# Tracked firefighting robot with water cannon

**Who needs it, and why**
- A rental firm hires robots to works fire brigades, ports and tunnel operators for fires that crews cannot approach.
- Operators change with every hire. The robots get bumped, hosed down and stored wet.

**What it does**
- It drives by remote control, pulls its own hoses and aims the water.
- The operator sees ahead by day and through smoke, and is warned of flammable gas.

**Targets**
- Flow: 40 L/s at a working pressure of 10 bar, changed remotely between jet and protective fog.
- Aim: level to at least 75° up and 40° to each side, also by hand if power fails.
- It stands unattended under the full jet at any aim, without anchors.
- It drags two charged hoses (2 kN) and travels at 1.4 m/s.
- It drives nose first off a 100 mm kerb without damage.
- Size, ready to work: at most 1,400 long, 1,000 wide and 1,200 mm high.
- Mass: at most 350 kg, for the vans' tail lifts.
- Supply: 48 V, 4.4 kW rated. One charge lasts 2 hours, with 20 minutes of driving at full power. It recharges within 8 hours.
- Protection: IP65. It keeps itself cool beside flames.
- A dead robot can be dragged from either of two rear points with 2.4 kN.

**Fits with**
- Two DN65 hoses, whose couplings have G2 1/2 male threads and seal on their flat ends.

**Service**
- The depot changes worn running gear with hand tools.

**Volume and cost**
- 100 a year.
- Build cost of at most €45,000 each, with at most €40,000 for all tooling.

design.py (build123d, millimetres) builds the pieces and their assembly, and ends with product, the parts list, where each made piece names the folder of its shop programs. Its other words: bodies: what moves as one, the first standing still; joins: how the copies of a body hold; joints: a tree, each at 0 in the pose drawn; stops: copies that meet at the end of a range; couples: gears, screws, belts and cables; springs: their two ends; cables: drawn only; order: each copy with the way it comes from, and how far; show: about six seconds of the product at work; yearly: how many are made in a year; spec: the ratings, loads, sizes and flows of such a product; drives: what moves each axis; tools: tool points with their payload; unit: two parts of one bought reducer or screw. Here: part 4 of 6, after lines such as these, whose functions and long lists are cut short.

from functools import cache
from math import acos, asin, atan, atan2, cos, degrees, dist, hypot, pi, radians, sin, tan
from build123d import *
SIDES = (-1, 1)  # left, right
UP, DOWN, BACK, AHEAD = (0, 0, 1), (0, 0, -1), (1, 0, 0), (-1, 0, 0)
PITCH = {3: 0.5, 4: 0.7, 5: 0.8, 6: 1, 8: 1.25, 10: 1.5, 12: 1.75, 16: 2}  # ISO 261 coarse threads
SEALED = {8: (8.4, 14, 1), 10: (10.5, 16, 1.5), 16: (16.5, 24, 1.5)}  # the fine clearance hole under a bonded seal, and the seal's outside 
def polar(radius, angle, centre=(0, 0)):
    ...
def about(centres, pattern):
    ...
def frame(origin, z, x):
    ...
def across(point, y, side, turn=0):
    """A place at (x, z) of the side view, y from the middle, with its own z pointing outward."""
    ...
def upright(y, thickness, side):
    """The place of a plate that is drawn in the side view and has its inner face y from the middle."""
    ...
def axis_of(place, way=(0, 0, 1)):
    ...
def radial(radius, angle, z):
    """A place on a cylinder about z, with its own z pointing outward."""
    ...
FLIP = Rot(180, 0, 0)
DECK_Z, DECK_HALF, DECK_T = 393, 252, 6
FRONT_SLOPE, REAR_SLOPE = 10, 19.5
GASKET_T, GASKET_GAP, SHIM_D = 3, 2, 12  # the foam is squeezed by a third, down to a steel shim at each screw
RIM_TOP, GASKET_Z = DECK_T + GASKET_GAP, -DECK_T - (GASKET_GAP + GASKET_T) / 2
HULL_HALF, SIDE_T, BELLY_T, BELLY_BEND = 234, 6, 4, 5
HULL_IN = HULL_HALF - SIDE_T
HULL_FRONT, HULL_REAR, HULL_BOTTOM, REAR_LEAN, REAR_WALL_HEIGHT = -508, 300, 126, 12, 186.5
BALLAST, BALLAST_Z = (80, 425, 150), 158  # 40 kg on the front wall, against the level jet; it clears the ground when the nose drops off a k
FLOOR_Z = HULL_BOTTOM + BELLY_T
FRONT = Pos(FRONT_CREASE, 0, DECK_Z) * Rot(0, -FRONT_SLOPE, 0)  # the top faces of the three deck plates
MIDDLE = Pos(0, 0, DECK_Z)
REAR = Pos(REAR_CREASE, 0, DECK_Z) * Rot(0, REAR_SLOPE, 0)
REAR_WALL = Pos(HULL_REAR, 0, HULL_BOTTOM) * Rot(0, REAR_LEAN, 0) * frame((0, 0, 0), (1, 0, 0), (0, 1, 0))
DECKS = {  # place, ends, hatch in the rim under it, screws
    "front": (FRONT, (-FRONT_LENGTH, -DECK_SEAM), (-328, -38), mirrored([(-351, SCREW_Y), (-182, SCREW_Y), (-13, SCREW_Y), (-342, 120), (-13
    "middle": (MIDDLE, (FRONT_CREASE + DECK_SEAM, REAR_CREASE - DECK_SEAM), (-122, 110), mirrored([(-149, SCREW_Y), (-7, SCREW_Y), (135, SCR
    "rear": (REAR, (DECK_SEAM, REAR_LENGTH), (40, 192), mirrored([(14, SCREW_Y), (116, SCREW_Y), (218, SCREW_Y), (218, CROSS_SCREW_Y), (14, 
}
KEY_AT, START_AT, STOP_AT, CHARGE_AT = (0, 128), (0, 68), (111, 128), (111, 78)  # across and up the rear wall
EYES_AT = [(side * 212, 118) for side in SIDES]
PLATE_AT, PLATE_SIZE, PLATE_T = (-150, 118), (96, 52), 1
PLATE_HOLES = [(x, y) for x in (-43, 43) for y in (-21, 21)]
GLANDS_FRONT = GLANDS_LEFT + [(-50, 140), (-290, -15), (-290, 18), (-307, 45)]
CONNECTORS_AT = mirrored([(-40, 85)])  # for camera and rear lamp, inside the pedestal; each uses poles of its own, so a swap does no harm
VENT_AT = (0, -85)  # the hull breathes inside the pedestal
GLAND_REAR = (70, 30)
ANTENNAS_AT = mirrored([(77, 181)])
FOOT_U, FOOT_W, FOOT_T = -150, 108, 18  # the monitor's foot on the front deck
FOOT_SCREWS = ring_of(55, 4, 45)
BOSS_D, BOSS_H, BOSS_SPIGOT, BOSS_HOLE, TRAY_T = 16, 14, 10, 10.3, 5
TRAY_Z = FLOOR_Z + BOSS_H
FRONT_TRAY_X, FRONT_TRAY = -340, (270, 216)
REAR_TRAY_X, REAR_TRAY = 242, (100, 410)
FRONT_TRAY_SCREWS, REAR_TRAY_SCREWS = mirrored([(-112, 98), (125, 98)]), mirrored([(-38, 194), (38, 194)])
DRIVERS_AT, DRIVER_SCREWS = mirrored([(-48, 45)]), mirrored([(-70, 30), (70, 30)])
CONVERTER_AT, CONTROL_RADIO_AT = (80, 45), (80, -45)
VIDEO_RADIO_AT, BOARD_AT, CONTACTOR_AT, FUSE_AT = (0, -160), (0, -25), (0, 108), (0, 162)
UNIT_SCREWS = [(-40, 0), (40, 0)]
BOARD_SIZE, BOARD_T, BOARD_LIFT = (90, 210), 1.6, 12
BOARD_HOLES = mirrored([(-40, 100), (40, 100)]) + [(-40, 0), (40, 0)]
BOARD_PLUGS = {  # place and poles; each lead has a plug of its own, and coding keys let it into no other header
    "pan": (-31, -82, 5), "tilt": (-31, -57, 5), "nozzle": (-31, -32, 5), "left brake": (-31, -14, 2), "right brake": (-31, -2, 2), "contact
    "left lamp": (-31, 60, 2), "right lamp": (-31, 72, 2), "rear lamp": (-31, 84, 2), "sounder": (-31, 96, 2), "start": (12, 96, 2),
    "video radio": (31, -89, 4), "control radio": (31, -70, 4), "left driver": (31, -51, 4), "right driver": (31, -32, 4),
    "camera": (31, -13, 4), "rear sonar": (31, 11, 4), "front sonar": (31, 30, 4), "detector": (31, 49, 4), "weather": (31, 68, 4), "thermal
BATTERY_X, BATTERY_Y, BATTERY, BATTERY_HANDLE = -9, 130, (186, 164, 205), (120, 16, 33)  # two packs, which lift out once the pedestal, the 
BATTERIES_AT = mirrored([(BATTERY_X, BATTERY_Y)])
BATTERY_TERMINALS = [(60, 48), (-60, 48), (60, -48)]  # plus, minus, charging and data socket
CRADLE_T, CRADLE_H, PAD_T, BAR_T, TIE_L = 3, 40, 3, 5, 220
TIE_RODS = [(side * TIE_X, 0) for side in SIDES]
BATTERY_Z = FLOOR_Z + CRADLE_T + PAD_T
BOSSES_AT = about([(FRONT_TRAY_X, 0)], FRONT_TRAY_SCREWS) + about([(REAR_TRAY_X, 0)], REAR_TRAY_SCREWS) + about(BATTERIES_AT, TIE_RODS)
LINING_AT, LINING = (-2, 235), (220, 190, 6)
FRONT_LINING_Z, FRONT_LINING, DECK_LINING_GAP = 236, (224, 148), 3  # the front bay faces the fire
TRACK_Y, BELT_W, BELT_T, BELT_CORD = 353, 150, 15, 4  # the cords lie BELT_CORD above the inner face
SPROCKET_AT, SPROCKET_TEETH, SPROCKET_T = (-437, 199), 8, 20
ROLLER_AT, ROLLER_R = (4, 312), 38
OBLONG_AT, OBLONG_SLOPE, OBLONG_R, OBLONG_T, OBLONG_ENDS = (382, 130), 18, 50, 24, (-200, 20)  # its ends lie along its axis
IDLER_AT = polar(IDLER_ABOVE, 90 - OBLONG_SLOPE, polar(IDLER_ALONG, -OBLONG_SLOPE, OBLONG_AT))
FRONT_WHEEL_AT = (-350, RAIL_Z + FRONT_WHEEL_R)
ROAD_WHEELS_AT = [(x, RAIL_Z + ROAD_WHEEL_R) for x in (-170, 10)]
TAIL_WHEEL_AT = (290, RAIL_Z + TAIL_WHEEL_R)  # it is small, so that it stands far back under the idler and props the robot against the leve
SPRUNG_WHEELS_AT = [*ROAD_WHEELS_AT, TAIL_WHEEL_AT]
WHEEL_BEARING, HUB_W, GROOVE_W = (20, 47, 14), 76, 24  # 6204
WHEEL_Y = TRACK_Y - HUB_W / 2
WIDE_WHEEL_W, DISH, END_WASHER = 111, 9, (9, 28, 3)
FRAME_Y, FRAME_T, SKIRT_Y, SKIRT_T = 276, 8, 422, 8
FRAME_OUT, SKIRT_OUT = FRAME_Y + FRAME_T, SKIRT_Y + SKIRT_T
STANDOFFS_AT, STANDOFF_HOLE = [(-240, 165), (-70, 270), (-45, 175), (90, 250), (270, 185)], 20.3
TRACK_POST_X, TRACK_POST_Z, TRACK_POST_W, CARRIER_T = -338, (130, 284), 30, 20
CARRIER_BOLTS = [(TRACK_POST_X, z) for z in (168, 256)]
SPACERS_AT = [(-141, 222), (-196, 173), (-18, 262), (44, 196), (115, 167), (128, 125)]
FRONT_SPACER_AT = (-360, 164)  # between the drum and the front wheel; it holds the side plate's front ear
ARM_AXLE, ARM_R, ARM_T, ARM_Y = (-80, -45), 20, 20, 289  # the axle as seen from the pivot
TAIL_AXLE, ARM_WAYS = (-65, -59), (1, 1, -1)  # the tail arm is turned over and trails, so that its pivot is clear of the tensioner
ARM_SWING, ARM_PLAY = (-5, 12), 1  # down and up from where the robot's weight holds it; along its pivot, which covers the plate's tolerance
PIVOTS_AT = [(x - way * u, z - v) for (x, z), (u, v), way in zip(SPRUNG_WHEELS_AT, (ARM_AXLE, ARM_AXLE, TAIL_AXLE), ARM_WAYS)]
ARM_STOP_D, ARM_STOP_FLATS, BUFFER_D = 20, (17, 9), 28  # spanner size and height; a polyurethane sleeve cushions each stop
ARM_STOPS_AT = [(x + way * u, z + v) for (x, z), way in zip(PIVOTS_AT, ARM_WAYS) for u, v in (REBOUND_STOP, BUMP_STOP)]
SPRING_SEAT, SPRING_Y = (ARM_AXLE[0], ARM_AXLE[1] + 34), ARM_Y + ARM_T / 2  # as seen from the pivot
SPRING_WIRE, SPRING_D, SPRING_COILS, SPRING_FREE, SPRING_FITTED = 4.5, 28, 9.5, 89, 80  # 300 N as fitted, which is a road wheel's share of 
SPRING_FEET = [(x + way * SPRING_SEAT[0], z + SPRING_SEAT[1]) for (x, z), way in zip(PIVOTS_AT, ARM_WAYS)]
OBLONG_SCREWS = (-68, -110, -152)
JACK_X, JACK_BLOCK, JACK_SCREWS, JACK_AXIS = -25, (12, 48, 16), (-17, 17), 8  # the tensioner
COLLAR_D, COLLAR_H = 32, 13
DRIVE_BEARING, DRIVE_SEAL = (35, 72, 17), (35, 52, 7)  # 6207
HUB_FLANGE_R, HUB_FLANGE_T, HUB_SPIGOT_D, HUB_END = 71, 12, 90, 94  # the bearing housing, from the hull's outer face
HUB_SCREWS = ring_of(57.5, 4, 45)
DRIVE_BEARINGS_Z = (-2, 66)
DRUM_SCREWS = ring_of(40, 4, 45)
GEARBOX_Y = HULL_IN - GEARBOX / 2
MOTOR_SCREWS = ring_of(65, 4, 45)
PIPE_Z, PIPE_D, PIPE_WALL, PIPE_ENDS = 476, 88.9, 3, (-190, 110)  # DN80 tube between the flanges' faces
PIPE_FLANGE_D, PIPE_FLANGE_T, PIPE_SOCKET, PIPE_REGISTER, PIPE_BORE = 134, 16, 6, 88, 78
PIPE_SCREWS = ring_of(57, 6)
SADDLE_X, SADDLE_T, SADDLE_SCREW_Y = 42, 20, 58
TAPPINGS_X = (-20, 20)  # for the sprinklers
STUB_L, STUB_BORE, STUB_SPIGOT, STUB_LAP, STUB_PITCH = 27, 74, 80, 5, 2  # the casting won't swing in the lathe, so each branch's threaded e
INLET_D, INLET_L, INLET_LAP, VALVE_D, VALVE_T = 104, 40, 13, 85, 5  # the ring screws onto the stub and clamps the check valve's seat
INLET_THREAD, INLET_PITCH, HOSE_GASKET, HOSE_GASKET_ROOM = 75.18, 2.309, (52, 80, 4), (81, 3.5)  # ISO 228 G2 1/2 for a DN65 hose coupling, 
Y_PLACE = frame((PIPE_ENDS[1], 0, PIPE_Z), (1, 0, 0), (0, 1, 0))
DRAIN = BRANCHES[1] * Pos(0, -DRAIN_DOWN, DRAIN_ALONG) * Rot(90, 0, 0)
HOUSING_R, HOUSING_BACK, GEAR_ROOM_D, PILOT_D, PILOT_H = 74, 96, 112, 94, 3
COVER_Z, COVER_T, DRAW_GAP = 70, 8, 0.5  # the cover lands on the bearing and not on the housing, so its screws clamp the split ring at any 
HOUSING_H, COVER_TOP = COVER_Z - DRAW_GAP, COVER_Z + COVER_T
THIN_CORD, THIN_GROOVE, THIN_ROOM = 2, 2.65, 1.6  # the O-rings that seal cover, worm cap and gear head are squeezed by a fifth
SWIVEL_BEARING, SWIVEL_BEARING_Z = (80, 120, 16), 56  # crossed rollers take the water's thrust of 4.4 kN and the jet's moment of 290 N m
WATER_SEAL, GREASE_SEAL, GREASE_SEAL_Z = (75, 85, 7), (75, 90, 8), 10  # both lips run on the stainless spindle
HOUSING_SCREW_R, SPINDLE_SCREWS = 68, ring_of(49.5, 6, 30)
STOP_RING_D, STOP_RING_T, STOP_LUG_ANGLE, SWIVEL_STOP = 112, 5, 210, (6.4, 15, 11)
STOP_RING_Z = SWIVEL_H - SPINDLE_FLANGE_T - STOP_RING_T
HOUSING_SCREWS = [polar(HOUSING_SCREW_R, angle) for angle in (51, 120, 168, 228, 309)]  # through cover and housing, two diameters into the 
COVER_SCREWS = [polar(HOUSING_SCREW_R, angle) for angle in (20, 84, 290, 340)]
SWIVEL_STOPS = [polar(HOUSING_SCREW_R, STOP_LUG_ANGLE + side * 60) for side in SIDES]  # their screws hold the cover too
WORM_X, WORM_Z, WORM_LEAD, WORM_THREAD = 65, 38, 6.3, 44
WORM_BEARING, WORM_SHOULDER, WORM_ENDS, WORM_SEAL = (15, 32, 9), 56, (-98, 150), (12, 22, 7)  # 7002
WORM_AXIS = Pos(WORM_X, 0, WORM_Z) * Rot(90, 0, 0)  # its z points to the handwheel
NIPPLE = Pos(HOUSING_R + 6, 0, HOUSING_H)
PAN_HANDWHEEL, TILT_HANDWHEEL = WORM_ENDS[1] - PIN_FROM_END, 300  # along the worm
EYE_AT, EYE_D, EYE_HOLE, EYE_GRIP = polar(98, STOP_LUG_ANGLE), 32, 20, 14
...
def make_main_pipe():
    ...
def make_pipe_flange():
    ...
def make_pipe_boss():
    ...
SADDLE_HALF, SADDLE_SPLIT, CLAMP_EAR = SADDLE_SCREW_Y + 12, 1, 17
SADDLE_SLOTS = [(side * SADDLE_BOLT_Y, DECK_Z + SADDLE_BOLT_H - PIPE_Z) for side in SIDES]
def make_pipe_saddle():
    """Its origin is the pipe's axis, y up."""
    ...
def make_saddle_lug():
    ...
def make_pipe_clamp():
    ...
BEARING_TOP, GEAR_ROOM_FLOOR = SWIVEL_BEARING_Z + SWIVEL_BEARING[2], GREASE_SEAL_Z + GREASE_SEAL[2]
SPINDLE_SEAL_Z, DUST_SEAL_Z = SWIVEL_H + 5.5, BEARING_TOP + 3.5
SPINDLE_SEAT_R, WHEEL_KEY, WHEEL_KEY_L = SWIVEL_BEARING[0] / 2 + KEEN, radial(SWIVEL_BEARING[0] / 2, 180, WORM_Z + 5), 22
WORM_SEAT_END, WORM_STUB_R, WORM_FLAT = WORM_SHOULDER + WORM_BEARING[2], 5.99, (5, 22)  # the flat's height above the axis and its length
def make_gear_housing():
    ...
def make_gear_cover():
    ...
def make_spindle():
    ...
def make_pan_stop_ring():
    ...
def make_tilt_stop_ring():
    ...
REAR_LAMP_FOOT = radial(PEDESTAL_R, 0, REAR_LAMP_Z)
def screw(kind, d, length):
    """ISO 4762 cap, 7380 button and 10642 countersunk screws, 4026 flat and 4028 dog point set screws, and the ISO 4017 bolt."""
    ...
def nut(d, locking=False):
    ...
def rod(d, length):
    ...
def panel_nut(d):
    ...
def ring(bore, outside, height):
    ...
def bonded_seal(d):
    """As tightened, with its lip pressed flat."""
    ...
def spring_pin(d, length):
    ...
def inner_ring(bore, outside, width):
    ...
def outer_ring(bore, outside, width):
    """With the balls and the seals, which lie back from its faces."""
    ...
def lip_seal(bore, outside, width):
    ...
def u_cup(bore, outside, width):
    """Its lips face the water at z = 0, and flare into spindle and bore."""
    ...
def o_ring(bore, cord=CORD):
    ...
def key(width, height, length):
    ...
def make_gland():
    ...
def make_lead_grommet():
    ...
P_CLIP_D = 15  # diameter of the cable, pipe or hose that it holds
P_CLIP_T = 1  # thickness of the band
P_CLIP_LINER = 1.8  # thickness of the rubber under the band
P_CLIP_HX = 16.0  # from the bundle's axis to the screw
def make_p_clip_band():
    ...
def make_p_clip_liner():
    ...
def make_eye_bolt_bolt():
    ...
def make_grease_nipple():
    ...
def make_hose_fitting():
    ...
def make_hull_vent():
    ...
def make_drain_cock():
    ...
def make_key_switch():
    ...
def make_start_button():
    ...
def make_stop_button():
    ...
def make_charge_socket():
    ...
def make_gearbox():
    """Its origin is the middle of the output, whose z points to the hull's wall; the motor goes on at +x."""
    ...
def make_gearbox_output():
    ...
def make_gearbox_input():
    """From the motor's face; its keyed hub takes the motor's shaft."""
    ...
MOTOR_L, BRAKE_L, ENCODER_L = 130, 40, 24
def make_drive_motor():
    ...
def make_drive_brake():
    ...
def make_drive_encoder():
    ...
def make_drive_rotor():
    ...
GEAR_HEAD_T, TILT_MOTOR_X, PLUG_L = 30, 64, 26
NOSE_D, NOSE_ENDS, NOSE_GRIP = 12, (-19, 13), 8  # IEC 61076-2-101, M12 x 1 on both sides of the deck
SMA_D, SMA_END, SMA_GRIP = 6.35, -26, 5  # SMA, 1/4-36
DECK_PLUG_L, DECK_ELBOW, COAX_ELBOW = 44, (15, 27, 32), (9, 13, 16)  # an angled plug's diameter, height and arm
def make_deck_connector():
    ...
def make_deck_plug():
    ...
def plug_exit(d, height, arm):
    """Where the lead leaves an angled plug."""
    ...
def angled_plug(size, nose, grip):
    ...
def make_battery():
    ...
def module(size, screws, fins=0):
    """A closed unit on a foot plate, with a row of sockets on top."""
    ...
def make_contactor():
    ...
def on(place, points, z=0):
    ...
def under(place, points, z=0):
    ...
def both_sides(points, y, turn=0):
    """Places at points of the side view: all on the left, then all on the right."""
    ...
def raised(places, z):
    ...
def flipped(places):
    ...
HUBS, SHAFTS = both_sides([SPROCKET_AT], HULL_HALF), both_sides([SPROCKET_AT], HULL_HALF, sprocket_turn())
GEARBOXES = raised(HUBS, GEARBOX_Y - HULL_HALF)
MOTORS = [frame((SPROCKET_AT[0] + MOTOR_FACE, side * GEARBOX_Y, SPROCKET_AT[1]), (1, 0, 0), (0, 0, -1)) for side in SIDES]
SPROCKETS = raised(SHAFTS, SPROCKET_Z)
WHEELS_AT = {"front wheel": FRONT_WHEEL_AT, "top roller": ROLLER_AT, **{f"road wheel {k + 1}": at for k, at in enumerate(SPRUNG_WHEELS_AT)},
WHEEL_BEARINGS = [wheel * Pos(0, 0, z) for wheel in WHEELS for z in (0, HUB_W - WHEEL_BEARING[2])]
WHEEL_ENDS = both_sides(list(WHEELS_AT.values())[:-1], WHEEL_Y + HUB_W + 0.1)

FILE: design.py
PIVOT_ENDS = both_sides(PIVOTS_AT, ARM_Y + ARM_T + ARM_PLAY)
TENSIONERS = [place for side in SIDES for place in (across(IDLER_AT, FRAME_Y, side, -OBLONG_SLOPE) * FLIP, across(IDLER_AT, SKIRT_OUT, side, -OBLONG_SLOPE))]
OBLONGS = both_sides([OBLONG_AT], SKIRT_OUT, -OBLONG_SLOPE)
JACK_L = 30
SPRINGS = [Pos(x, side * SPRING_Y, z) * Rot(0, 0, 90 - side * 90) for side in SIDES for x, z in SPRING_FEET]
FRONT_TRAY_AT, REAR_TRAY_AT = Pos(FRONT_TRAY_X, 0, TRAY_Z), Pos(REAR_TRAY_X, 0, TRAY_Z)
CRADLES, TIES = on(Pos(), BATTERIES_AT, FLOOR_Z), on(Pos(), about(BATTERIES_AT, TIE_RODS), FLOOR_Z)
BATTERY_TOP = BATTERY_Z + BATTERY[2]
DRIVERS, (CONVERTER, CONTROL_RADIO) = on(FRONT_TRAY_AT, DRIVERS_AT, TRAY_T), on(FRONT_TRAY_AT, [CONVERTER_AT, CONTROL_RADIO_AT], TRAY_T)
VIDEO_RADIO, CONTACTOR, FUSE = on(REAR_TRAY_AT, [VIDEO_RADIO_AT, CONTACTOR_AT, FUSE_AT], TRAY_T)
BOARD = REAR_TRAY_AT * Pos(*BOARD_AT, BOARD_LIFT)
DRIVER_SIZE, UNIT_SIZE, VIDEO_SIZE, FUSE_SIZE = (130, 84, 48), (70, 80, 34), (70, 50, 34), (70, 50, 30)
KEY, START, STOP, CHARGE = CONTROLS = on(REAR_WALL, [KEY_AT, START_AT, STOP_AT, CHARGE_AT])
GLANDS = on(FRONT, GLANDS_FRONT) + on(REAR, [GLAND_REAR])
ANTENNAS = on(MIDDLE, ANTENNAS_AT, SEALED[16][2])
CONNECTORS = on(MIDDLE, CONNECTORS_AT)
DECK_PLUGS, COAX_PLUGS = raised(CONNECTORS, NOSE_ENDS[1] - NOSE_GRIP), flipped(raised(ANTENNAS, SMA_END + SMA_GRIP))
HULL_PLUGS = [place * Pos(0, 0, NOSE_ENDS[0] + NOSE_GRIP) * Rot(0, 0, -side * 50) * FLIP for place, side in zip(CONNECTORS, SIDES)]
LAMP_FEET = [foot * Rot(0, 0, 180) for foot in on(FRONT, LAMPS_AT)] + [MIDDLE * REAR_LAMP_FOOT]
LAMP_AXES = [foot * Pos(0, 0, LAMP_PIVOT) * Rot(90, 0, 0) for foot in LAMP_FEET]
LAMPS = [foot * Pos(0, 0, LAMP_PIVOT) * Rot(0, tilt, 0) for foot, tilt in zip(LAMP_FEET, (-FRONT_SLOPE, -FRONT_SLOPE, -80))]
BOX_AT, SONAR_FOOT = FRONT * Pos(BOX_U, 0, 0), REAR * Pos(SONAR_U, 0, 0)
SOUNDER = BOX_AT * Pos(*SOUNDER_AT, BOX[2])
FOOT_SEATS = under(FRONT * Pos(FOOT_U, 0, 0), FOOT_SCREWS, -DECK_T)
SADDLE = frame((SADDLE_X - SADDLE_T / 2, 0, PIPE_Z), (1, 0, 0), (0, 1, 0))
TAPPINGS = [Pos(x, 0, PIPE_Z + PIPE_D / 2) for x in TAPPINGS_X]
STUBS = [Y_PLACE * end for end in BRANCH_ENDS]
INLETS = raised(STUBS, STUB_L - INLET_LAP)
VALVES = raised(INLETS, INLET_LAP)
WORM_AXES = [seat * WORM_AXIS for seat in SEATS]
WORM_BEARINGS = [axis * Pos(0, 0, z) for axis in WORM_AXES for z in (-WORM_SEAT_END, WORM_SHOULDER)]
WORM_CAPS, GEAR_HEADS, GEAR_HUBS = raised(WORM_AXES, HOUSING_R), raised(flipped(WORM_AXES), HOUSING_R), raised(flipped(WORMS), HOUSING_R)
HANDWHEELS = [worm * Pos(0, 0, z) for worm, z in zip(WORMS, (PAN_HANDWHEEL, TILT_HANDWHEEL))]
CLIP_LOOP = CLIP * Pos(-P_CLIP_HX, 0, 0)
BUNDLE, LEAD_EYE = CLIP_LOOP * Pos(0, 0, P_CLIP_D / 2 + P_CLIP_LINER + P_CLIP_T) * Rot(90, 0, 0), SPINDLES[0] * Pos(*EYE_AT, STOP_RING_Z + STOP_RING_T / 2)
MAST_AT = ARCH_PLACE * MAST
JUNCTION = MAST_AT * radial(MAST_D / 2, 0, 0)
ELBOWS, SIDE_VENT = [MIDDLE * place for place in SPRINKLERS], MIDDLE * Pos(*SIDE_VENT_AT, SIDE_BOX_H + PEDESTAL_T)
SPRINKLER_SEATS = [Pos((elbow * Pos(0, -18, SPRINKLER_REACH)).position) for elbow in ELBOWS]
CLINCHED = {  # the round shell meets a nut at its rim
    "Pedestal shell-1": under(LAMP_FEET[2], [(0, 0)], -PEDESTAL_T - 0.12) + under(ELBOWS[1], SPRINKLER_SCREWS, -PEDESTAL_T - 0.12),
    "Pedestal cap-1": under(CAMERA, CAMERA_SCREWS, -PEDESTAL_T),
    "Side box-1": under(MIDDLE * DETECTOR, DETECTOR_SCREWS, -PEDESTAL_T) + under(ELBOWS[0], SPRINKLER_SCREWS, -PEDESTAL_T)}
CLINCH_NUTS = [(sheet, place) for sheet, places in CLINCHED.items() for place in places]


# ---------------------------------------------------------------- words for the parts list
RED, BLACK, ANODISED, BRIGHT, GREY = "#b4121c paint", "#18181a paint", "black anodised", "aluminium", "#7d878c paint"
S235, S355, C45, STAINLESS, ALLOY, SHEET_ALLOY, CAST_ALLOY = ("mild steel S235", "structural steel S355", "steel C45", "stainless steel 304", "aluminium 6061-T6",
                                                              "aluminium 5052-H32", "aluminium A356")
HANDS = ("left", "right")


def made(material, finish, *names, **more):
    return {name: {"folder": name.lower().replace(" ", "_"), "material": material, "finish": finish, **more} for name in names}


def standard(size, *names, **more):
    bright = {"finish": "zinc steel"} if size.startswith(("ISO10642", "ISO7380", "ISO4762")) else {}
    return {name: {"bought": size, **bright, **more} for name in names}


def unit(title, material, finish, grams, name, *threads, **more):
    return {name: {"bought": title, "material": material, "finish": finish, "grams": grams, **({"threads": list(threads)} if threads else {}), **more}}


def xyz(thing):
    return [round(value, 3) for value in Vector(thing.position if isinstance(thing, Location) else thing)]


def thread(male, d, start, end, place=Pos(), pitch=None):
    return {"male": male, "d": d, "pitch": pitch or PITCH[d], "from": xyz(place * Pos(0, 0, start)), "to": xyz(place * Pos(0, 0, end))}


def lot(name, count=1, index=0):
    """The names of the index-th lot of count copies."""
    return [f"{name}-{count * index + k + 1}" for k in range(count)]


def each(index, *names):
    """For each name, or (name, count), the copies of its index-th lot."""
    return [copy for name in names for copy in lot(*((name, 1) if isinstance(name, str) else name), index)]


def pairs(kind, copies, others):
    """Joins of copies to others, which take an equal share each."""
    return [[copy, others[k * len(others) // len(copies)], kind] for k, copy in enumerate(copies)]


def way_of(way):
    return axis_of(way) if isinstance(way, Location) else Vector(way)


def put(copies, way=None, travel=40, **more):
    return {"put": [copies] if isinstance(copies, str) else copies, **({"from": xyz(way_of(way)), "travel": travel} if way else {}), **more}


def put_each(copies, places, travel=40):
    return [put(copy, place, travel) for copy, place in zip(copies, places)]


def built(name, steps, way=None, travel=40, **more):
    """A group that is built aside and then put in."""
    return [{"group": name, "steps": steps}, put("@" + name, way, travel, **more)]


def hinge(name, on_body, moves, place, way=None, **more):
    return {"name": name, "type": "hinge", "on": on_body, "moves": moves, "at": xyz(place), "axis": xyz(way_of(way or place)), **more}


def ring_steps(copies, place, points, length, straight=()):
    """Screws that come in from the side and then go down the z of a place, unless they have a straight way."""
    return [put(copy, place, 400) if k in straight else put(copy, path=[xyz(axis_of(place, (0, 0, length))), xyz(axis_of(place, point) * 1.5)])
            for k, (copy, point) in enumerate(zip(copies, points))]


def bearing(kind, index):
    return each(index, f"{kind} bearing inner ring", f"{kind} bearing outer ring")


def arm_copies(hand):
    return each(hand, ("Swing arm", 2), "Tail arm")


def wheel_copies(hand):
    """For each wheel of a track: its joint, its copy, its number among all wheels and the body that carries it."""
    copies = each(hand, "Front wheel", "Top roller", ("Road wheel", 2), "Tail wheel", "Idler")
    carriers = ["hull", "hull", *(f"{HANDS[hand]} arm {k + 1}" for k in range(3)), "hull"]
    return [(f"{HANDS[hand]} {name}", copy, 6 * hand + k, carrier) for k, (name, copy, carrier) in enumerate(zip(WHEELS_AT, copies, carriers))]


def drive_steps(hand):
    """Motor and gearbox are bolted together on the bench, and swung in through the front hatch about the encoder's end."""
    side, swing = SIDES[hand], 50
    out, inward = (0, side, 0), (0, -side, 0)
    rising = Vector(0, -side, 1).normalized()
    along = Vector(AHEAD) * cos(radians(swing)) + rising * sin(radians(swing))
    return [*built(f"{HANDS[hand]} gear motor", [put(each(hand, "Gearbox case", "Gearbox output", "Gearbox input")),
                                                 put(each(hand, "Drive motor stator", "Drive motor rotor", "Drive brake", "Drive encoder"), BACK, 45), put(lot("Motor screw", 4, hand), BACK, 200)],
                   turn={"at": xyz(MOTORS[hand] * Pos(0, 0, MOTOR_L + BRAKE_L + ENCODER_L)), "axis": xyz(Vector(AHEAD).cross(rising)), "angle": swing}, path=[xyz(along * 330), [0, 0, 300]]),
            *built(f"{HANDS[hand]} drive hub", [
                put(lot("Drive shaft", 1, hand)), put(bearing("Drive", 2 * hand), inward, 110), put(bearing("Drive", 2 * hand + 1), out, 70),
                put(lot("Bearing housing", 1, hand), out, 140), put(lot("Drive shaft seal", 1, hand), out, 50), put(lot("Housing O-ring", 1, hand), inward, 100),
                *put_each(each(hand, "Gearbox key", ("Sprocket key", 2)), [SHAFTS[hand] * radial(0, angle, 0) for angle, *_ in SHAFT_KEYS], 12)], out, 100),
            put(lot("Housing screw seal", 4, hand), out), put(lot("Bearing housing screw", 4, hand), out)]


def tensioner_steps(index):
    place = TENSIONERS[index]
    return [put(lot(name, 1, index), place, 25) for name in ("Axle collar", "Idler washer", "Idler screw, thread lock")]


def jack_steps(index):
    place = TENSIONERS[index]
    along = axis_of(place, (-1, 0, 0))
    return [*built(f"jack {index + 1}", [put(lot("Jack screw", 1, index)), put(lot("Jack lock nut", 1, index), -along), put(lot("Jack block", 1, index), -along)], place, 25),
            put(lot("Jack block screw", 2, index), place, 30)]


def track_steps(hand):
    name, side = HANDS[hand], SIDES[hand]
    out, inward = (0, side, 0), (0, -side, 0)
    stops, stop_bolts, buffers = (lot(part, 6, hand) for part in ("Arm stop", "Arm stop bolt", "Stop buffer"))
    steps = [put(lot("Track frame", 1, hand)), put(lot("Spring bracket", 3, hand), out), put(lot("Spring spigot", 3, 2 + hand), DOWN, 15),
             put(stops[1::2], out), put(stop_bolts[1::2], inward), put(buffers[1::2], out),
             put(lot("Axle carrier", 1, hand), out), put(each(hand, ("Pivot pin", 3), "Front axle", "Fixed axle"), out, 70), put(lot("Hard washer", 5, hand), inward),
             put(each(hand, ("Pivot nut", 3), ("Axle nut", 2)), inward), put(lot("Suspension spring", 3, hand), DOWN, 15)]
    for k, (arm, (x, z), way) in enumerate(zip(arm_copies(hand), PIVOTS_AT, ARM_WAYS), 3 * hand):
        steps += built(f"swing arm {k + 1}", [put(arm), put(each(k, "Arm bush", "Wheel axle"), out, 25), put(lot("Spring spigot", 1, k), UP, 15)],
                       out, turn={"at": [x, 0, z], "axis": [0, way, 0], "angle": -9})
    steps += [put(stops[::2], out), put(stop_bolts[::2], inward), put(buffers[::2], out), put(lot("Pivot washer", 3, hand), out), put(lot("Pivot screw, thread lock", 3, hand), out)]
    wheels = []
    for joint, copy, k, _ in wheel_copies(hand):
        axle = [put(lot("Idler axle", 1, hand), out, 150)] * (copy.startswith("Idler"))
        sleeves = put_each(lot("Idler sleeve", 2, hand), (inward, out), 60) * len(axle)
        wheels.append(built(joint, [put(copy), *axle, put(bearing("Wheel", 2 * k), inward, 80), put(bearing("Wheel", 2 * k + 1), out, 80), *sleeves], out, 130))
    roller, washers, screws = wheels.pop(1), lot("Wheel washer", 5, hand), lot("Wheel screw, thread lock", 5, hand)
    roller += [put(washers.pop(1), out), put(screws.pop(1), out), put(lot("Roller cap", 1, hand), out)]
    steps += [*(step for wheel in wheels for step in wheel), put(washers, out), put(screws, out), put(lot("Hub cap", 1, hand), out),
              put(lot("Plate spacer", 6, hand), out), put(lot("Spacer screw", 6, hand), inward), *tensioner_steps(2 * hand)]
    return [*built(f"{name} track frame", steps, out, 200), put(lot("Track frame bolt", 5, hand), out), put(lot("Carrier bolt", 2, hand), out, 55), put(lot("Front spacer", 1, hand), out),
            put(lot("Inner drum", 1, hand), out, 90), put(lot("Sprocket", 1, hand), out, 90), put(lot("Sprocket washer", 1, hand), out, 60), put(lot("Sprocket screw, thread lock", 1, hand), out, 80),
            put(lot("Track belt", 1, hand), in_place="wound"),  # endless: it is worked over the wheels while the idler is slid forward, and top roller, outer drum and jacks are still off
            put(lot("Outer drum", 1, hand), out, 90), put(lot("Drum screw", 4, hand), out, 90), *roller, *jack_steps(2 * hand),
            put(lot("Side plate", 1, hand), out), put(lot("Side plate screw", 7, hand), out), *tensioner_steps(2 * hand + 1), *jack_steps(2 * hand + 1),
            put(lot("Oblong cover", 1, hand), out), put(lot("Oblong cover screw", 3, hand), out)]


def swivel_steps(index, name, casting):
    """The housing goes on its seat; the spindle is dressed on the casting that it carries, and goes in with it."""
    seat, worm = SEATS[index], WORM_AXES[index]
    below, behind, outward = seat * FLIP, worm * FLIP, SPINDLES[index] * WHEEL_KEY
    cap_seal, head_seal = lot("Worm bore O-ring", 2, index)
    return [put(lot("Water seal", 1, index), seat),
            *built(f"{name} housing", [put(lot("Gear housing", 1, index)), put(lot("Grease seal", 1, index), seat, 70), put(lot("Grease nipple", 1, index), seat * NIPPLE, 15)], seat),
            *built(f"{name} spindle", [
                put(lot("Spindle", 1, index)), put(lot("Spindle O-ring", 1, index), seat), *casting, put(f"{name.title()} stop ring-1", below, 100), put(lot("Spindle screw", 6, index), below, 100),
                put(lot("Grease O-ring", 1, index), below, 90), put(lot("Gear cover", 1, index), below, 95), put(bearing("Swivel", index), below, 90), put(lot("Cover O-ring", 1, index), below, 90),
                put(lot("Worm wheel key", 1, index), outward, 8), put(lot("Worm wheel", 1, index), below, 70), put(lot("Spindle nut", 1, index), below)], seat, 90),
            *ring_steps(lot("Gear housing screw", 5, index), seat, HOUSING_SCREWS, 90.5, range(2 - 2 * index, 5)),
            *ring_steps(lot("Gear cover screw", 4, index), seat, COVER_SCREWS, 22, (2,)), *put_each(lot("Swivel stop", 2, index), [axis_of(seat, spot).normalized() for spot in SWIVEL_STOPS], 20),
            *ring_steps(lot("Swivel stop screw", 2, index), seat, SWIVEL_STOPS, 32, (0, 1) * index),
            put(lot("Worm", 1, index), worm, 175, lead=WORM_LEAD, at=xyz(worm)), put(bearing("Worm", 2 * index), behind, 50), put(bearing("Worm", 2 * index + 1), worm, 100),
            *built(f"{name} worm cap", [put(lot("Worm cap", 1, index)), put(lot("Worm seal", 1, index), worm), put(cap_seal, behind)], worm, 90), put(lot("Worm cap screw", 4, index), worm, 20),
            *built(f"{name} gear motor", [put(each(0, *(f"{name.title()} {part}" for part in ("gear head", "motor", "motor hub")))), put(head_seal, worm, 15)], behind, 35),
            put(lot("Gear head screw", 4, index), behind, 45)]


def lamp_steps(index):
    foot, axis = LAMP_FEET[index], LAMP_AXES[index]
    return [put(lot("Lamp bracket", 1, index), foot), put(lot("Lamp bracket screw", 1, index), foot), put(each(index, "Lamp", "Lamp reflector"), foot),
            put(lot("Lamp bolt", 1, index), axis, 50), put(lot("Lamp nut", 1, index), axis * FLIP, 15)]


def clinch_steps(sheet):
    """A sheet of the pedestal gets its nuts before it is welded."""
    return [put(sheet), *(put(f"Clinch nut-{k}", place, 6) for k, (owner, place) in enumerate(CLINCH_NUTS, 1) if owner == sheet)]


def inlet_steps(index):
    place = INLETS[index]
    return [put(lot("Inlet O-ring", 1, index), place),
            *built(f"check valve {index + 1}", [put(lot("Check valve seat", 1, index)), put(lot("Check valve flap", 1, index), place * FLIP), put(lot("Flap pin", 1, index), axis_of(place, (1, 0, 0)))], place),
            *built(f"inlet {index + 1}", [put(lot("Inlet ring", 1, index)), put(lot("Hose gasket", 1, index), place * FLIP)], place), put(lot("Inlet lock screw", 1, index), DOWN, 15)]


ARMS = arm_copies(0) + arm_copies(1)
SPINDLE_PARTS = ("Spindle", ("Spindle screw", 6), "Spindle O-ring", "Grease O-ring", "Swivel bearing inner ring", "Spindle nut", "Worm wheel key", "Worm wheel")
HOUSING_PARTS = ("Gear housing", ("Gear housing screw", 5), "Water seal", "Grease seal", "Grease nipple", "Gear cover", "Cover O-ring", ("Gear cover screw", 4), ("Swivel stop", 2),
                 ("Swivel stop screw", 2), "Swivel bearing outer ring", ("Worm bearing outer ring", 2), "Worm cap", ("Worm bore O-ring", 2), "Worm seal", ("Worm cap screw", 4), ("Gear head screw", 4))
WORM_PARTS = ("Worm", ("Worm bearing inner ring", 2), "Handwheel", "Handwheel pin")


GEARBOX_NAME, MOTOR_NAME = "right-angle planetary gearbox 20:1, 30 mm hollow output, 250 N m", "brushless servo motor 48 V 2 kW 4000 rpm with 24 V 8 N m brake and encoder"
PAN_MOTOR_NAME = "sealed bevel gear motor 24 V 3 A 210 rpm 2.5 N m with multi-turn absolute encoder, 0-5 V over 16 turns"
TILT_MOTOR_NAME = "sealed parallel gear motor 24 V 2.6 A 90 rpm 5 N m with multi-turn absolute encoder, 0-5 V over 16 turns"
SWIVEL_BEARING_NAME = "crossed roller bearing 80 x 120 x 16, split outer ring, 42.1 kN"
ACTUATOR_NAME = "linear actuator 24 V 500 N, 25 mm stroke, with end switches and potentiometer"
CAMERA_NAME, DETECTOR_NAME = "pan-tilt zoom camera 24 V 30 W IP67 with motors, encoders and slip ring", "flameproof gas detector 24 V 3 W RS-485"
LAMP_NAME, CLIP_NAME = "LED work lamp 24 V 18 W IP67", "P-clip 15 mm, band 15 wide, rubber-lined steel, M6"
LEAD, BRAID, PLUS, HOSE = "black rubber", "white plastic", "red rubber", "#2d6fb5 plastic"

PLUGS = {name: BOARD * Pos(x, y, BOARD_T + 10) for name, (x, y, _) in BOARD_PLUGS.items()}
BATTERY_PLUS, BATTERY_MINUS, BATTERY_SOCKET = (on(Pos(terminal), BATTERIES_AT, BATTERY_TOP + 6) for terminal in BATTERY_TERMINALS)


def cable(d, finish, *stops):
    """A stop is a point, or a place whose z the cable follows; a name says which body carries the stops after it."""
    body, marks = "hull", []
    for stop in stops:
        if isinstance(stop, str):
            body = stop
        else:
            marks.append((body, stop, Vector(xyz(stop))))
    through = []
    for k, (body, stop, point) in enumerate(marks):
        legs = [(b[2] - a[2]).normalized() for a, b in zip(marks, marks[1:])][max(k - 1, 0):k + 1]
        through.append([body, xyz(point), xyz(axis_of(stop) if isinstance(stop, Location) else (legs[0] + legs[-1]).normalized())])
    return {"d": d, "finish": finish, "through": through}


def socket(place, size, y=0):
    """A socket on top of a closed unit."""
    return place * Pos(size[0] / 4, y, size[2] + 8)


def lug(terminal, angle):
    """Where a lead leaves a battery's terminal, sideways."""
    return terminal * radial(12, angle, 0)


def lane(side, slot):
    """Between the batteries, from the rear to the front: power on the right and signals on the left."""
    return [frame((x, side * (10 + 10 * (slot % 3)), 270 + 10 * (slot // 3)), AHEAD, UP) for x in (90, -105)]


def forward(start, side, slot):
    """From a socket in the rear bay, up and along a lane."""
    (x, y, z), (rear, front) = start.position, lane(side, slot)
    return [start, (x - 14, y + 0.1 * (rear.position.Y - y), z + 50), (160, y + 0.65 * (rear.position.Y - y), rear.position.Z - 4), rear, front]


def out_of(gland, below=26):
    return [xyz(gland * Pos(below, 0, -16 - below)), gland * Pos(0, 0, -14), gland * Pos(0, 0, 23)]


def to_deck(plug, slot, gland):
    """The lead hangs in a loop behind the front tray, so that the front deck can be lifted."""
    way, (x, y, z) = forward(PLUGS[plug], -1 if GLANDS[gland].position.Y < 0 else 1, slot), GLANDS[gland].position
    _, lane_y, lane_z = way[-1].position
    loop = [(-160, lane_y + 0.1 * y, lane_z - 45), (-205 + 0.1 * (x + 240), lane_y + 0.35 * y, lane_z - 25)] * (x < -230)
    return way + loop + out_of(GLANDS[gland])


def service_loop(y):
    """Slack behind the batteries, with which the middle deck lifts by 200 before its plugs come off."""
    return [(184, y, 262), (176, y, 190), (148, y, 164), (120, y, 190), (116, y, 300)]


def to_connector(hand, aside=0):
    side = SIDES[hand]
    return [*service_loop(side * (100 + aside)), (104, side * (62 + aside), 350), (50, side * (40 + aside), 362), (5, side * (42 + aside), 362), HULL_PLUGS[hand] * plug_exit(*DECK_ELBOW) * FLIP]


def past_handwheel(slot, *rise):
    """From the deck through the clip on the base elbow, and in a loop that outlasts the pan to the eye on the turret."""
    u, v = polar(4.25, 45 + 90 * slot)
    return [*rise, *(BUNDLE * Pos(u, v, z) for z in (-9, 9)), (-380, -58 + v, 458 - u), (-408 - u, -64 + v, 496), "turret", *(LEAD_EYE * Pos(-u, v, z) for z in (-60, 10))]


def plugged(place):
    """Where a lead enters the plug on a unit's socket."""
    return place * Pos(0, 0, PLUG_L) * FLIP


def arch_over(start, end, rise=40):
    """From one upright socket to another."""
    middle = (start.position + end.position) / 2
    return [start, (middle.X, middle.Y, max(start.position.Z, end.position.Z) + rise), end * FLIP]


def lamp_lead(side):
    grommet = BOX_AT * BOX_GROMMETS[(side + 1) // 2]
    return [grommet * Pos(0, 0, -6), grommet * Pos(0, 0, 5), (-440, side * 125, 366), (-416, side * 165, 362), (-432, side * 203, 358), (-472, side * 205, 352), LAMPS[(side + 1) // 2] * Pos(14, -side * 30, 9.5)]


def on_barrel(*points):
    return [xyz(NOZZLE * Pos(point)) for point in points]

if __name__ == "__main__":
    assembly = Compound(children=[
        make_hull_belly(),  # Hull belly-1
        *[upright(HULL_IN, SIDE_T, side) * make_hull_side() for side in SIDES],  # Hull side
        make_hull_rim(),  # Hull rim-1
        Pos(HULL_FRONT, 0, BALLAST_Z) * make_ballast(),  # Ballast-1
        *[place * make_standoff() for place in both_sides(STANDOFFS_AT, HULL_HALF)],  # Track standoff
        *[upright(HULL_HALF, 0, side) * Pos(TRACK_POST_X, TRACK_POST_Z[0]) * Rot(0, 90 + 90 * side, 0) * make_track_post() for side in SIDES],  # Track post
        *[place * make_tray_boss() for place in on(Pos(), BOSSES_AT, FLOOR_Z)],  # Tray boss
        FRONT * Pos(0, 0, GASKET_Z) * make_front_gasket(),  # Front gasket-1
        MIDDLE * Pos(0, 0, GASKET_Z) * make_middle_gasket(),  # Middle gasket-1
        REAR * Pos(0, 0, GASKET_Z) * make_rear_gasket(),  # Rear gasket-1
        *[spot * ring(6.4, SHIM_D, GASKET_GAP) for place, _, _, screws in DECKS.values() for spot in on(place, screws, -RIM_TOP)],  # Deck shim
        FRONT * make_front_deck(),  # Front deck-1
        MIDDLE * make_middle_deck(),  # Middle deck-1
        REAR * make_rear_cover(),  # Rear cover-1
        *[spot * screw("ISO10642", 6, 16) for place, _, _, screws in DECKS.values() for spot in on(place, screws)],  # Deck screw
        *[place * make_gland() for place in GLANDS],  # Cable gland
        MIDDLE * Pos(VENT_AT) * make_hull_vent(),  # Hull vent-1
        *[place * make_deck_connector() for place in CONNECTORS],  # Deck connector
        *[place * make_deck_plug() for place in DECK_PLUGS],  # Deck plug
        *[place * angled_plug(DECK_ELBOW, NOSE_D, NOSE_GRIP) for place in HULL_PLUGS],  # Hull plug
        REAR_WALL * Pos(PLATE_AT) * make_rating_plate(),  # Rating plate-1
        *[place * screw("ISO7380", 3, 6) for place in on(REAR_WALL * Pos(PLATE_AT), PLATE_HOLES, PLATE_T)],  # Rating plate screw
        *[place * bonded_seal(8) for place in on(REAR_WALL, EYES_AT)],  # Towing eye seal
        *[place * Rot(0, 0, 90) * make_eye_bolt_bolt() for place in on(REAR_WALL, EYES_AT, SEALED[8][2])],  # Towing eye
        *[place * nut(8) for place in under(REAR_WALL, EYES_AT, -BELLY_T)],  # Towing eye nut, thread lock
        KEY * make_key_switch(),  # Key switch-1
        START * make_start_button(),  # Start button-1
        STOP * make_stop_button(),  # Stop button-1
        CHARGE * make_charge_socket(),  # Charge socket-1
        *[place * panel_nut(22) for place in flipped(raised(CONTROLS, -BELLY_T))],  # Panel nut

        *[place * make_gearbox() for place in GEARBOXES],  # Gearbox case
        *[place * make_gearbox_output() for place in raised(SHAFTS, GEARBOX_Y - HULL_HALF)],  # Gearbox output
        *[place * make_gearbox_input() for place in MOTORS],  # Gearbox input
        *[place * make_drive_motor() for place in MOTORS],  # Drive motor stator
        *[place * make_drive_rotor() for place in MOTORS],  # Drive motor rotor
        *[place * make_drive_brake() for place in raised(MOTORS, MOTOR_L)],  # Drive brake
        *[place * make_drive_encoder() for place in raised(MOTORS, MOTOR_L + BRAKE_L)],  # Drive encoder
        *[spot * screw("ISO4762", 8, 25) for place in MOTORS for spot in on(place, MOTOR_SCREWS, 12)],  # Motor screw
        *[place * make_bearing_housing() for place in HUBS],  # Bearing housing
        *[place * o_ring(132, 2) for place in raised(HUBS, HUB_SEAL_GROOVE[1] / 2)],  # Housing O-ring
        *[spot * bonded_seal(10) for place in HUBS for spot in on(place, HUB_SCREWS, HUB_FLANGE_T)],  # Housing screw seal
        *[spot * screw("ISO4762", 10, 35) for place in HUBS for spot in on(place, HUB_SCREWS, HUB_FLANGE_T + SEALED[10][2])],  # Bearing housing screw
        *[place * make_drive_shaft() for place in SHAFTS],  # Drive shaft
        *[place * Pos(0, 0, z) * inner_ring(*DRIVE_BEARING) for place in HUBS for z in DRIVE_BEARINGS_Z],  # Drive bearing inner ring
        *[place * Pos(0, 0, z) * outer_ring(*DRIVE_BEARING) for place in HUBS for z in DRIVE_BEARINGS_Z],  # Drive bearing outer ring
        *[place * lip_seal(*DRIVE_SEAL) for place in raised(HUBS, HUB_END - DRIVE_SEAL[2])],  # Drive shaft seal
        *[place * radial(SHAFT_SEAT_D / 2 - 4, angle, z) * key(8, 7, length) for place in SHAFTS for angle, z, length in SHAFT_KEYS[:1]],  # Gearbox key
        *[place * radial(SHAFT_SEAT_D / 2 - 4, angle, z) * key(8, 7, length) for place in SHAFTS for angle, z, length in SHAFT_KEYS[1:]],  # Sprocket key
        *[place * make_sprocket() for place in SPROCKETS],  # Sprocket
        *[place * make_inner_drum() for place in flipped(SPROCKETS)],  # Inner drum
        *[place * make_outer_drum() for place in raised(SPROCKETS, SPROCKET_T)],  # Outer drum
        *[spot * screw("ISO4762", 6, 50) for place in SPROCKETS for spot in on(place, DRUM_SCREWS, SPROCKET_T + 20)],  # Drum screw
        *[place * ring(11, 34, 3) for place in raised(SPROCKETS, SPROCKET_T)],  # Sprocket washer
        *[place * screw("ISO4762", 10, 20) for place in raised(SPROCKETS, SPROCKET_T + 3)],  # Sprocket screw, thread lock

        *[upright(FRAME_Y, FRAME_T, side) * make_track_frame() for side in SIDES],  # Track frame
        *[place * screw("ISO4017", 12, 25) for place in both_sides(STANDOFFS_AT, FRAME_OUT)],  # Track frame bolt
        *[upright(FRAME_OUT, CARRIER_T, side) * make_axle_carrier() for side in SIDES],  # Axle carrier
        *[place * screw("ISO4017", 12, 50) for place in both_sides(CARRIER_BOLTS, FRAME_OUT + CARRIER_T)],  # Carrier bolt
        *[place * make_spring_bracket() for place in raised(SPRINGS, SPRING_FITTED)],  # Spring bracket
        *[place * make_spring_spigot() for place in SPRINGS + flipped(raised(SPRINGS, SPRING_FITTED))],  # Spring spigot
        *[place * make_suspension_spring() for place in SPRINGS],  # Suspension spring
        *[place * make_arm_stop() for place in both_sides(ARM_STOPS_AT, FRAME_OUT)],  # Arm stop
        *[place * ring(ARM_STOP_D - 0.4, BUFFER_D, ARM_STOP_L - 3) for place in both_sides(ARM_STOPS_AT, FRAME_OUT + 3)],  # Stop buffer
        *[place * screw("ISO4017", 12, 25) for place in flipped(both_sides(ARM_STOPS_AT, FRAME_Y))],  # Arm stop bolt
        *[place * make_pivot_pin() for place in both_sides(PIVOTS_AT, FRAME_Y)],  # Pivot pin
        *[place * ring(*ROOT_WASHER) for place in flipped(both_sides([*PIVOTS_AT, FRONT_WHEEL_AT, ROLLER_AT], FRAME_Y))],  # Hard washer
        *[place * nut(16, True) for place in flipped(both_sides(PIVOTS_AT, FRAME_Y - ROOT_WASHER[2]))],  # Pivot nut
        *[upright(ARM_Y, ARM_T, side) * Pos(pivot) * make_swing_arm() for side in SIDES for pivot in PIVOTS_AT[:-1]],  # Swing arm
        *[upright(ARM_Y, ARM_T, side) * Pos(*PIVOTS_AT[-1], ARM_T) * Rot(0, 180, 0) * make_tail_arm() for side in SIDES],  # Tail arm
        *[place * ring(20, 23, ARM_T) for place in both_sides(PIVOTS_AT, ARM_Y)],  # Arm bush
        *[place * ring(*END_WASHER) for place in PIVOT_ENDS],  # Pivot washer
        *[place * screw("ISO7380", 8, 16) for place in raised(PIVOT_ENDS, END_WASHER[2])],  # Pivot screw, thread lock
        *[place * make_wheel_axle() for place in both_sides(SPRUNG_WHEELS_AT, ARM_Y)],  # Wheel axle
        *[place * make_front_axle() for place in both_sides([FRONT_WHEEL_AT], FRAME_Y)],  # Front axle
        *[place * make_fixed_axle() for place in both_sides([ROLLER_AT], FRAME_Y)],  # Fixed axle
        *[place * nut(16, True) for place in flipped(both_sides([FRONT_WHEEL_AT, ROLLER_AT], FRAME_Y - ROOT_WASHER[2]))],  # Axle nut
        *[place * make_front_wheel() for place in both_sides([FRONT_WHEEL_AT], WHEEL_Y)],  # Front wheel
        *[place * make_top_roller() for place in both_sides([ROLLER_AT], WHEEL_Y)],  # Top roller
        *[place * make_road_wheel() for place in both_sides(ROAD_WHEELS_AT, WHEEL_Y)],  # Road wheel
        *[place * make_tail_wheel() for place in both_sides([TAIL_WHEEL_AT], WHEEL_Y)],  # Tail wheel
        *[place * make_idler() for place in both_sides([IDLER_AT], WHEEL_Y)],  # Idler
        *[place * inner_ring(*WHEEL_BEARING) for place in WHEEL_BEARINGS],  # Wheel bearing inner ring
        *[place * outer_ring(*WHEEL_BEARING) for place in WHEEL_BEARINGS],  # Wheel bearing outer ring
        *[place * ring(*END_WASHER) for place in WHEEL_ENDS],  # Wheel washer
        *[place * screw("ISO7380", 8, 16) for place in raised(WHEEL_ENDS, END_WASHER[2])],  # Wheel screw, thread lock
        *[place * make_hub_cap() for place in both_sides([FRONT_WHEEL_AT], WHEEL_Y + WIDE_WHEEL_W - DISH)],  # Hub cap
        *[place * make_hub_cap() for place in both_sides([ROLLER_AT], WHEEL_Y + WIDE_WHEEL_W - DISH)],  # Roller cap
        *[place * make_idler_axle() for place in both_sides([IDLER_AT], TRACK_Y)],  # Idler axle
        *[across(IDLER_AT, y, side) * make_idler_sleeve() for side in SIDES for y in (FRAME_OUT, WHEEL_Y + HUB_W)],  # Idler sleeve
        *[place * make_axle_collar() for place in TENSIONERS],  # Axle collar
        *[place * ring(*END_WASHER) for place in raised(TENSIONERS, COLLAR_H)],  # Idler washer
        *[place * screw("ISO7380", 8, 16) for place in raised(TENSIONERS, COLLAR_H + END_WASHER[2])],  # Idler screw, thread lock
        *[place * Pos(JACK_X, 0, 0) * make_jack_block() for place in TENSIONERS],  # Jack block
        *[place * Pos(JACK_X, y, JACK_BLOCK[2]) * screw("ISO7380", 6, 25) for place in TENSIONERS for y in JACK_SCREWS],  # Jack block screw
        *[place * radial(COLLAR_D / 2 + JACK_L, 180, JACK_AXIS) * screw("ISO4026", 8, JACK_L) for place in TENSIONERS],  # Jack screw
        *[place * radial(JACK_BLOCK[0] / 2 - JACK_X, 180, JACK_AXIS) * nut(8) for place in TENSIONERS],  # Jack lock nut
        *[upright(TRACK_Y, 0, side) * make_track_belt() for side in SIDES],  # Track belt
        *[place * make_plate_spacer() for place in both_sides(SPACERS_AT, FRAME_OUT)],  # Plate spacer
        *[place * screw("ISO7380", 8, 20) for place in flipped(both_sides(SPACERS_AT, FRAME_Y))],  # Spacer screw
        *[place * make_front_spacer() for place in both_sides([FRONT_SPACER_AT], FRAME_OUT + CARRIER_T)],  # Front spacer
        *[upright(SKIRT_Y, SKIRT_T, side) * make_side_plate() for side in SIDES],  # Side plate
        *[place * screw("ISO7380", 8, 20) for place in both_sides([*SPACERS_AT, FRONT_SPACER_AT], SKIRT_OUT)],  # Side plate screw
        *[place * make_oblong_cover() for place in OBLONGS],  # Oblong cover
        *[place * Pos(x, 0, OBLONG_T - 6) * screw("ISO4762", 6, 25) for place in OBLONGS for x in OBLONG_SCREWS],  # Oblong cover screw

        *[place * make_heat_lining() for place in flipped(both_sides([LINING_AT], HULL_IN))],  # Heat lining
        frame((HULL_FRONT + BELLY_T, 0, FRONT_LINING_Z), (1, 0, 0), (0, 1, 0)) * make_front_lining(),  # Front lining-1
        FRONT * Pos(0, 0, -DECK_T - LINING[2]) * make_deck_lining(),  # Deck lining-1
        *[place * make_battery_cradle() for place in CRADLES],  # Battery cradle
        *[place * make_battery_pad() for place in raised(CRADLES, CRADLE_T)],  # Battery pad
        *[place * make_battery() for place in on(Pos(), BATTERIES_AT, BATTERY_Z)],  # Battery
        *[place * Pos(0, 0, BOSS_H - 9 + TIE_L) * rod(6, TIE_L) for place in TIES],  # Battery tie rod
        *[place * make_battery_bar() for place in on(Pos(), BATTERIES_AT, BATTERY_TOP)],  # Battery bar
        *[place * nut(6, True) for place in raised(TIES, BATTERY_TOP + BAR_T - FLOOR_Z)],  # Tie rod nut
        FRONT_TRAY_AT * make_front_tray(),  # Front tray-1
        REAR_TRAY_AT * make_rear_tray(),  # Rear tray-1
        *[place * screw("ISO7380", 6, 12) for place in on(FRONT_TRAY_AT, FRONT_TRAY_SCREWS, TRAY_T) + on(REAR_TRAY_AT, REAR_TRAY_SCREWS, TRAY_T)],  # Tray screw
        *[place * module(DRIVER_SIZE, DRIVER_SCREWS, 8) for place in DRIVERS],  # Motor driver
        CONVERTER * module(UNIT_SIZE, UNIT_SCREWS, 8),  # Converter-1
        CONTROL_RADIO * module(UNIT_SIZE, UNIT_SCREWS),  # Control radio-1
        VIDEO_RADIO * module(VIDEO_SIZE, UNIT_SCREWS),  # Video radio-1
        CONTACTOR * make_contactor(),  # Contactor-1
        FUSE * module(FUSE_SIZE, UNIT_SCREWS),  # Main fuse-1
        *[place * screw("ISO4762", 4, 8) for place in on(FRONT_TRAY_AT, FRONT_TRAY_TAPS, TRAY_T + 3) + on(REAR_TRAY_AT, REAR_TRAY_TAPS, TRAY_T + 3)],  # Unit screw, thread lock
        *[place * ring(3, 4.2, BOARD_LIFT) for place in on(BOARD, BOARD_HOLES, -BOARD_LIFT)],  # Board standoff
        BOARD * make_controller_board(),  # Controller board-1
        *[place * screw("ISO7380", 3, 6) for place in on(BOARD, BOARD_HOLES, BOARD_T)],  # Board screw

        BASE_PLACE * make_base_elbow(),  # Base elbow-1
        CLIP_LOOP * make_p_clip_band(),  # Lead clip-1
        CLIP_LOOP * make_p_clip_liner(),  # Lead clip liner-1
        CLIP * Pos(0, 0, 2 * P_CLIP_T + 0.2) * screw("ISO7380", 6, 12),  # Lead clip screw-1
        *[place * bonded_seal(10) for place in FOOT_SEATS],  # Foot screw seal
        *[place * screw("ISO4762", 10, 25) for place in raised(FOOT_SEATS, SEALED[10][2])],  # Foot screw
        Pos(0, 0, PIPE_Z) * make_main_pipe(),  # Main pipe-1
        *[place * make_pipe_flange() for place in PIPE_FLANGES],  # Pipe flange
        *[place * o_ring(83) for place in raised(PIPE_FLANGES, 5.5)],  # Pipe O-ring
        *[spot * screw("ISO4762", 8, 30) for place in PIPE_FLANGES for spot in under(place, PIPE_SCREWS, -PIPE_FLANGE_T)],  # Pipe flange screw
        *[place * make_pipe_boss() for place in TAPPINGS],  # Pipe boss
        *[place * make_hose_fitting() for place in raised(TAPPINGS, PIPE_BOSS[-1][1])],  # Hose fitting
        SADDLE * make_pipe_saddle(),  # Pipe saddle-1
        MIDDLE * Pos(SADDLE_X + SADDLE_T / 2, 0, 0) * make_saddle_lug(),  # Saddle lug-1
        *[place * ring(8.4, 24, 2) for place in under(SADDLE, SADDLE_SLOTS)],  # Saddle washer
        *[place * screw("ISO4762", 8, 40) for place in under(SADDLE, SADDLE_SLOTS, -2)],  # Saddle screw
        SADDLE * make_pipe_clamp(),  # Pipe clamp-1
        *[Pos(SADDLE_X, side * SADDLE_SCREW_Y, PIPE_Z + CLAMP_EAR) * screw("ISO4762", 8, 30) for side in SIDES],  # Pipe clamp screw
        Y_PLACE * make_y_manifold(),  # Y manifold-1
        Y_PLACE * DRAIN * make_drain_cock(),  # Drain cock-1
        *[place * make_inlet_stub() for place in STUBS],  # Inlet stub
        *[place * make_check_valve_seat() for place in VALVES],  # Check valve seat
        *[place * make_check_valve_flap() for place in VALVES],  # Check valve flap
        *[place * Pos(FLAP_HINGE) * radial(-FLAP_PIN[1] / 2, 0, 0) * spring_pin(*FLAP_PIN) for place in VALVES],  # Flap pin
        *[place * make_inlet_ring() for place in INLETS],  # Inlet ring
        *[place * STUB_LOCK * Pos(0, 0, LOCK_SCREW_L - LOCK_DOG[1]) * screw("ISO4028", 6, LOCK_SCREW_L) for place in STUBS],  # Inlet lock screw
        *[place * o_ring(76) for place in raised(VALVES, -STUB_SEAL[1] / 2)],  # Inlet O-ring

        *[place * make_hose_gasket() for place in raised(INLETS, GASKET_SEAT + (HOSE_GASKET_ROOM[1] - HOSE_GASKET[2]) / 2)],  # Hose gasket

        *[place * make_gear_housing() for place in SEATS],  # Gear housing
        *[spot * screw("ISO4762", 6, 90) for place in SEATS for spot in on(place, HOUSING_SCREWS, COVER_TOP)],  # Gear housing screw
        *[place * u_cup(*WATER_SEAL) for place in raised(SEATS, PILOT_H - WATER_SEAL[2])],  # Water seal
        *[place * lip_seal(*GREASE_SEAL) for place in flipped(raised(SEATS, GEAR_ROOM_FLOOR))],  # Grease seal
        *[place * NIPPLE * make_grease_nipple() for place in SEATS],  # Grease nipple
        *[place * make_gear_cover() for place in SEATS],  # Gear cover
        *[place * o_ring(SWIVEL_BEARING[1], THIN_CORD) for place in raised(SEATS, COVER_Z - THIN_ROOM / 2)],  # Cover O-ring
        *[spot * screw("ISO4762", 6, 16) for place in SEATS for spot in on(place, COVER_SCREWS, COVER_TOP)],  # Gear cover screw
        *[spot * ring(*SWIVEL_STOP) for place in SEATS for spot in on(place, SWIVEL_STOPS, COVER_TOP)],  # Swivel stop
        *[spot * screw("ISO4762", 6, 30) for place in SEATS for spot in on(place, SWIVEL_STOPS, COVER_TOP + SWIVEL_STOP[2])],  # Swivel stop screw
        *[place * make_spindle() for place in SPINDLES],  # Spindle
        *[spot * screw("ISO4762", 6, 22) for place in SPINDLES for spot in under(place, SPINDLE_SCREWS, STOP_RING_Z)],  # Spindle screw
        SPINDLES[0] * Pos(0, 0, STOP_RING_Z) * make_pan_stop_ring(),  # Pan stop ring-1
        LEAD_EYE * make_lead_grommet(),  # Lead grommet-1
        SPINDLES[1] * Pos(0, 0, STOP_RING_Z) * make_tilt_stop_ring(),  # Tilt stop ring-1
        *[place * o_ring(71) for place in raised(SPINDLES, SPINDLE_SEAL_Z)],  # Spindle O-ring
        *[place * o_ring(82, 2) for place in raised(SPINDLES, DUST_SEAL_Z)],  # Grease O-ring
